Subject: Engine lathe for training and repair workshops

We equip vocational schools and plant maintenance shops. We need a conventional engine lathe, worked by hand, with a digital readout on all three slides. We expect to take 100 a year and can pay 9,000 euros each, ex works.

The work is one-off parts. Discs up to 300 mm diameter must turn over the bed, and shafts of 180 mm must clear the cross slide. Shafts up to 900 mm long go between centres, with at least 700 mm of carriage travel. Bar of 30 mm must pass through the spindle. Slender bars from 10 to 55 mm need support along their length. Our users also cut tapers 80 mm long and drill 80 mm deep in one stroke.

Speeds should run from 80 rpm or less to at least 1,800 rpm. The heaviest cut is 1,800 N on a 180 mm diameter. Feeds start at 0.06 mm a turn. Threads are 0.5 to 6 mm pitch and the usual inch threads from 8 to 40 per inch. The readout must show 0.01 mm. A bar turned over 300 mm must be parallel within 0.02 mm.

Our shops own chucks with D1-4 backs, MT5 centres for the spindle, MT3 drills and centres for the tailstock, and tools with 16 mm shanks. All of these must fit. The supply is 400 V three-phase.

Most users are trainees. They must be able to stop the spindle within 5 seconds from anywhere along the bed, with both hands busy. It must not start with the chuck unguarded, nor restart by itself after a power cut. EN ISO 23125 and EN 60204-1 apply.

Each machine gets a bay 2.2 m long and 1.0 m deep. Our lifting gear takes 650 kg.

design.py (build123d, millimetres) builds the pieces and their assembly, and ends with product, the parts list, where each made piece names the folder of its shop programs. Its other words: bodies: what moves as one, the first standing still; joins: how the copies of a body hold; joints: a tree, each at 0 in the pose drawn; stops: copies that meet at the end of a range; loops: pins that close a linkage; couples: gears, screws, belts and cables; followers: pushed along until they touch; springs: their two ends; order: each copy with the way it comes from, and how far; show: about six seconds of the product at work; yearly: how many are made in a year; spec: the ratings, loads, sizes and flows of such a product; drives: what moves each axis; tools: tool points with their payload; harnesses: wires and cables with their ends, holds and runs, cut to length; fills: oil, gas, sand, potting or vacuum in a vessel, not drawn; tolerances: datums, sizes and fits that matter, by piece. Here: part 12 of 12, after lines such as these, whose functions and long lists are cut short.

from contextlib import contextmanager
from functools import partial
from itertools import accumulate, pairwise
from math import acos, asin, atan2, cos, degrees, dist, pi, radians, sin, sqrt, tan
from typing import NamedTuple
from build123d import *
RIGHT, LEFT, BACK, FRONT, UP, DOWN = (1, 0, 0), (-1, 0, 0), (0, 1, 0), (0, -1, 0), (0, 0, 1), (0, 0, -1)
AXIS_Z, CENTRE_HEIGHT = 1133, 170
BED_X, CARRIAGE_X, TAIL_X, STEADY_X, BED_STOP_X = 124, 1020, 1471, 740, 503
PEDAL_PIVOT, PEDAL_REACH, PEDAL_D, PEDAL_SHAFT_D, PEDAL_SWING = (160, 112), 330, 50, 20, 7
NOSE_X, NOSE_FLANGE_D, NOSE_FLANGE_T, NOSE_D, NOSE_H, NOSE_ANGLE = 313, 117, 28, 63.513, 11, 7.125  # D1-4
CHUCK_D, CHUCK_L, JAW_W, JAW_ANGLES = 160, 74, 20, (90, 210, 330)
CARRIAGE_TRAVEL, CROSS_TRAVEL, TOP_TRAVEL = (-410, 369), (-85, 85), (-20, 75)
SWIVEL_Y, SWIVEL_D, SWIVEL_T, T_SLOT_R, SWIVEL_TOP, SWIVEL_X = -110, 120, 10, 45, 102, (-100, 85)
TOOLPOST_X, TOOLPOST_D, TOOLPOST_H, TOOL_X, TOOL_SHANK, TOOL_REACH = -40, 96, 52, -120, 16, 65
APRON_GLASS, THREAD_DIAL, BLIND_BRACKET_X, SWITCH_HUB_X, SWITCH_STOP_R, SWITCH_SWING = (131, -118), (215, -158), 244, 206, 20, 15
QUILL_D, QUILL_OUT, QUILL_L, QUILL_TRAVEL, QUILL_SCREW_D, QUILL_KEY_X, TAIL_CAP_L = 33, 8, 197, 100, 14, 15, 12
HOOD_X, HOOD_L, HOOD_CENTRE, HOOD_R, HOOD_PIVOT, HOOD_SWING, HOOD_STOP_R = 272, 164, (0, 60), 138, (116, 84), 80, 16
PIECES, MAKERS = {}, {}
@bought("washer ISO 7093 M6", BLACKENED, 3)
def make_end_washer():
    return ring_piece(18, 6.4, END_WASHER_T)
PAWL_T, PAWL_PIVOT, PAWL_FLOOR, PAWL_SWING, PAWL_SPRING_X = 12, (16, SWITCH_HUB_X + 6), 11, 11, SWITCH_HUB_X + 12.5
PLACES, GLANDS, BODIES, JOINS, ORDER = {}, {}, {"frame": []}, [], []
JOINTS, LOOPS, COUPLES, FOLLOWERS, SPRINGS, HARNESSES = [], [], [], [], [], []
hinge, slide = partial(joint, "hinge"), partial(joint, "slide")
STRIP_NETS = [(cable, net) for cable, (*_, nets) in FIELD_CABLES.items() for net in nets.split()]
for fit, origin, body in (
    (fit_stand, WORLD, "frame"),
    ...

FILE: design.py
product = {
    "name": "Engine lathe 330 x 1000 with three-axis readout",
    "yearly": 100,

    "pieces": PIECES,
    "bodies": BODIES,
    "joins": JOINS,
    "joints": JOINTS,
    "stops": [{"joint": "pedal", "at": PEDAL_SWING, "between": ["Brake shoe-1", "Input pulley-1"]}],
    "loops": LOOPS,
    "couples": COUPLES,
    "followers": FOLLOWERS,
    "springs": SPRINGS,
    "order": ORDER,
    "harnesses": HARNESSES,
    # Their dowel holes are reamed through both pieces, once these are aligned and screwed on.
    "tolerances": {"together": [["Bed", "Rack"], ["Bed", "Feed box"], ["Bed", "End block"], ["Saddle", "Apron"]]},
    # The spindle in top gear; the feeds follow it through change gears, feed box, feed rod and apron.
    "drives": [{"joint": "spindle", "by": ["Motor-1", "Motor shaft-1"], "rated": 6.5, "peak": 15, "speed": 12000, "brake": True}],
    "tools": [
        {"on": "Chuck-1", "at": (BED_X + NOSE_X + CHUCK_L + 40, 0, AXIS_Z), "payload_kg": 30},
        {"on": "Turning tool-1", "at": (CARRIAGE_X + TOOL_X - TOOL_SHANK / 2, SWIVEL_Y + TOOL_REACH, AXIS_Z), "payload_kg": 2},
    ],
    "show": [
        {"move": {"hood": HOOD_SWING, "shield": 70, "quill": 60}, "seconds": 1},
        {"move": {"hood": 0, "shield": 0, "carriage": 200, "cross slide": -60}, "seconds": 1},
        {"move": {"switch gate": PAWL_SWING}, "seconds": 0.2},
        {"move": {"switch rod": SWITCH_SWING}, "seconds": 0.3},
        {"move": {"spindle": 185, "cross slide": 28}, "seconds": 0.8, "steady": True},
        {"move": {"spindle": 650, "carriage": -25}, "seconds": 2, "steady": True},
        {"move": {"switch rod": 0, "spindle": 725, "cross slide": 0, "top slide": 50}, "seconds": 1},
        {"move": {"switch gate": 0, "pedal": PEDAL_SWING}, "seconds": 0.3},
        {"move": {"pedal": 0}, "seconds": 0.3},
    ],
    "fills": [{"in": vessel, "of": "mineral oil", "litres": litres} for vessel, litres in (("Headstock-1", 5.3), ("Feed box-1", 1.5), ("Apron-1", 0.2))],
    "spec": {
        "size": [1830, 680, None],
        "grams": 520000,
        "work": [
            {"drive": "handwheel", "by": "hand", "out": "carriage", "travel": CARRIAGE_TRAVEL[1] - CARRIAGE_TRAVEL[0], "newtons": 500},
            {"drive": "cross screw", "by": "hand", "out": "cross slide", "travel": CROSS_TRAVEL[1] - CROSS_TRAVEL[0], "newtons": 1000},
            {"drive": "top screw", "by": "hand", "out": "top slide", "travel": TOP_TRAVEL[1] - TOP_TRAVEL[0], "newtons": 500},
            {"drive": "quill screw", "by": "hand", "out": "quill", "travel": QUILL_TRAVEL, "newtons": 2000},
        ],
        "loads": [{"on": "Turning tool-1", "newtons": 2000, "way": DOWN}, {"on": "Dead centre-1", "newtons": 1400, "way": DOWN}, {"joint": "pedal", "newtons": 200}],
        "volts": 400,
        "watts": 1500,
        "mates": [["Spindle-1", "D1-4 nose"], ["Spindle-1", "MT5 socket"], ["Quill-1", "MT3 socket"], ["Motor plate-1", "IEC 90L base"]],
    },
}
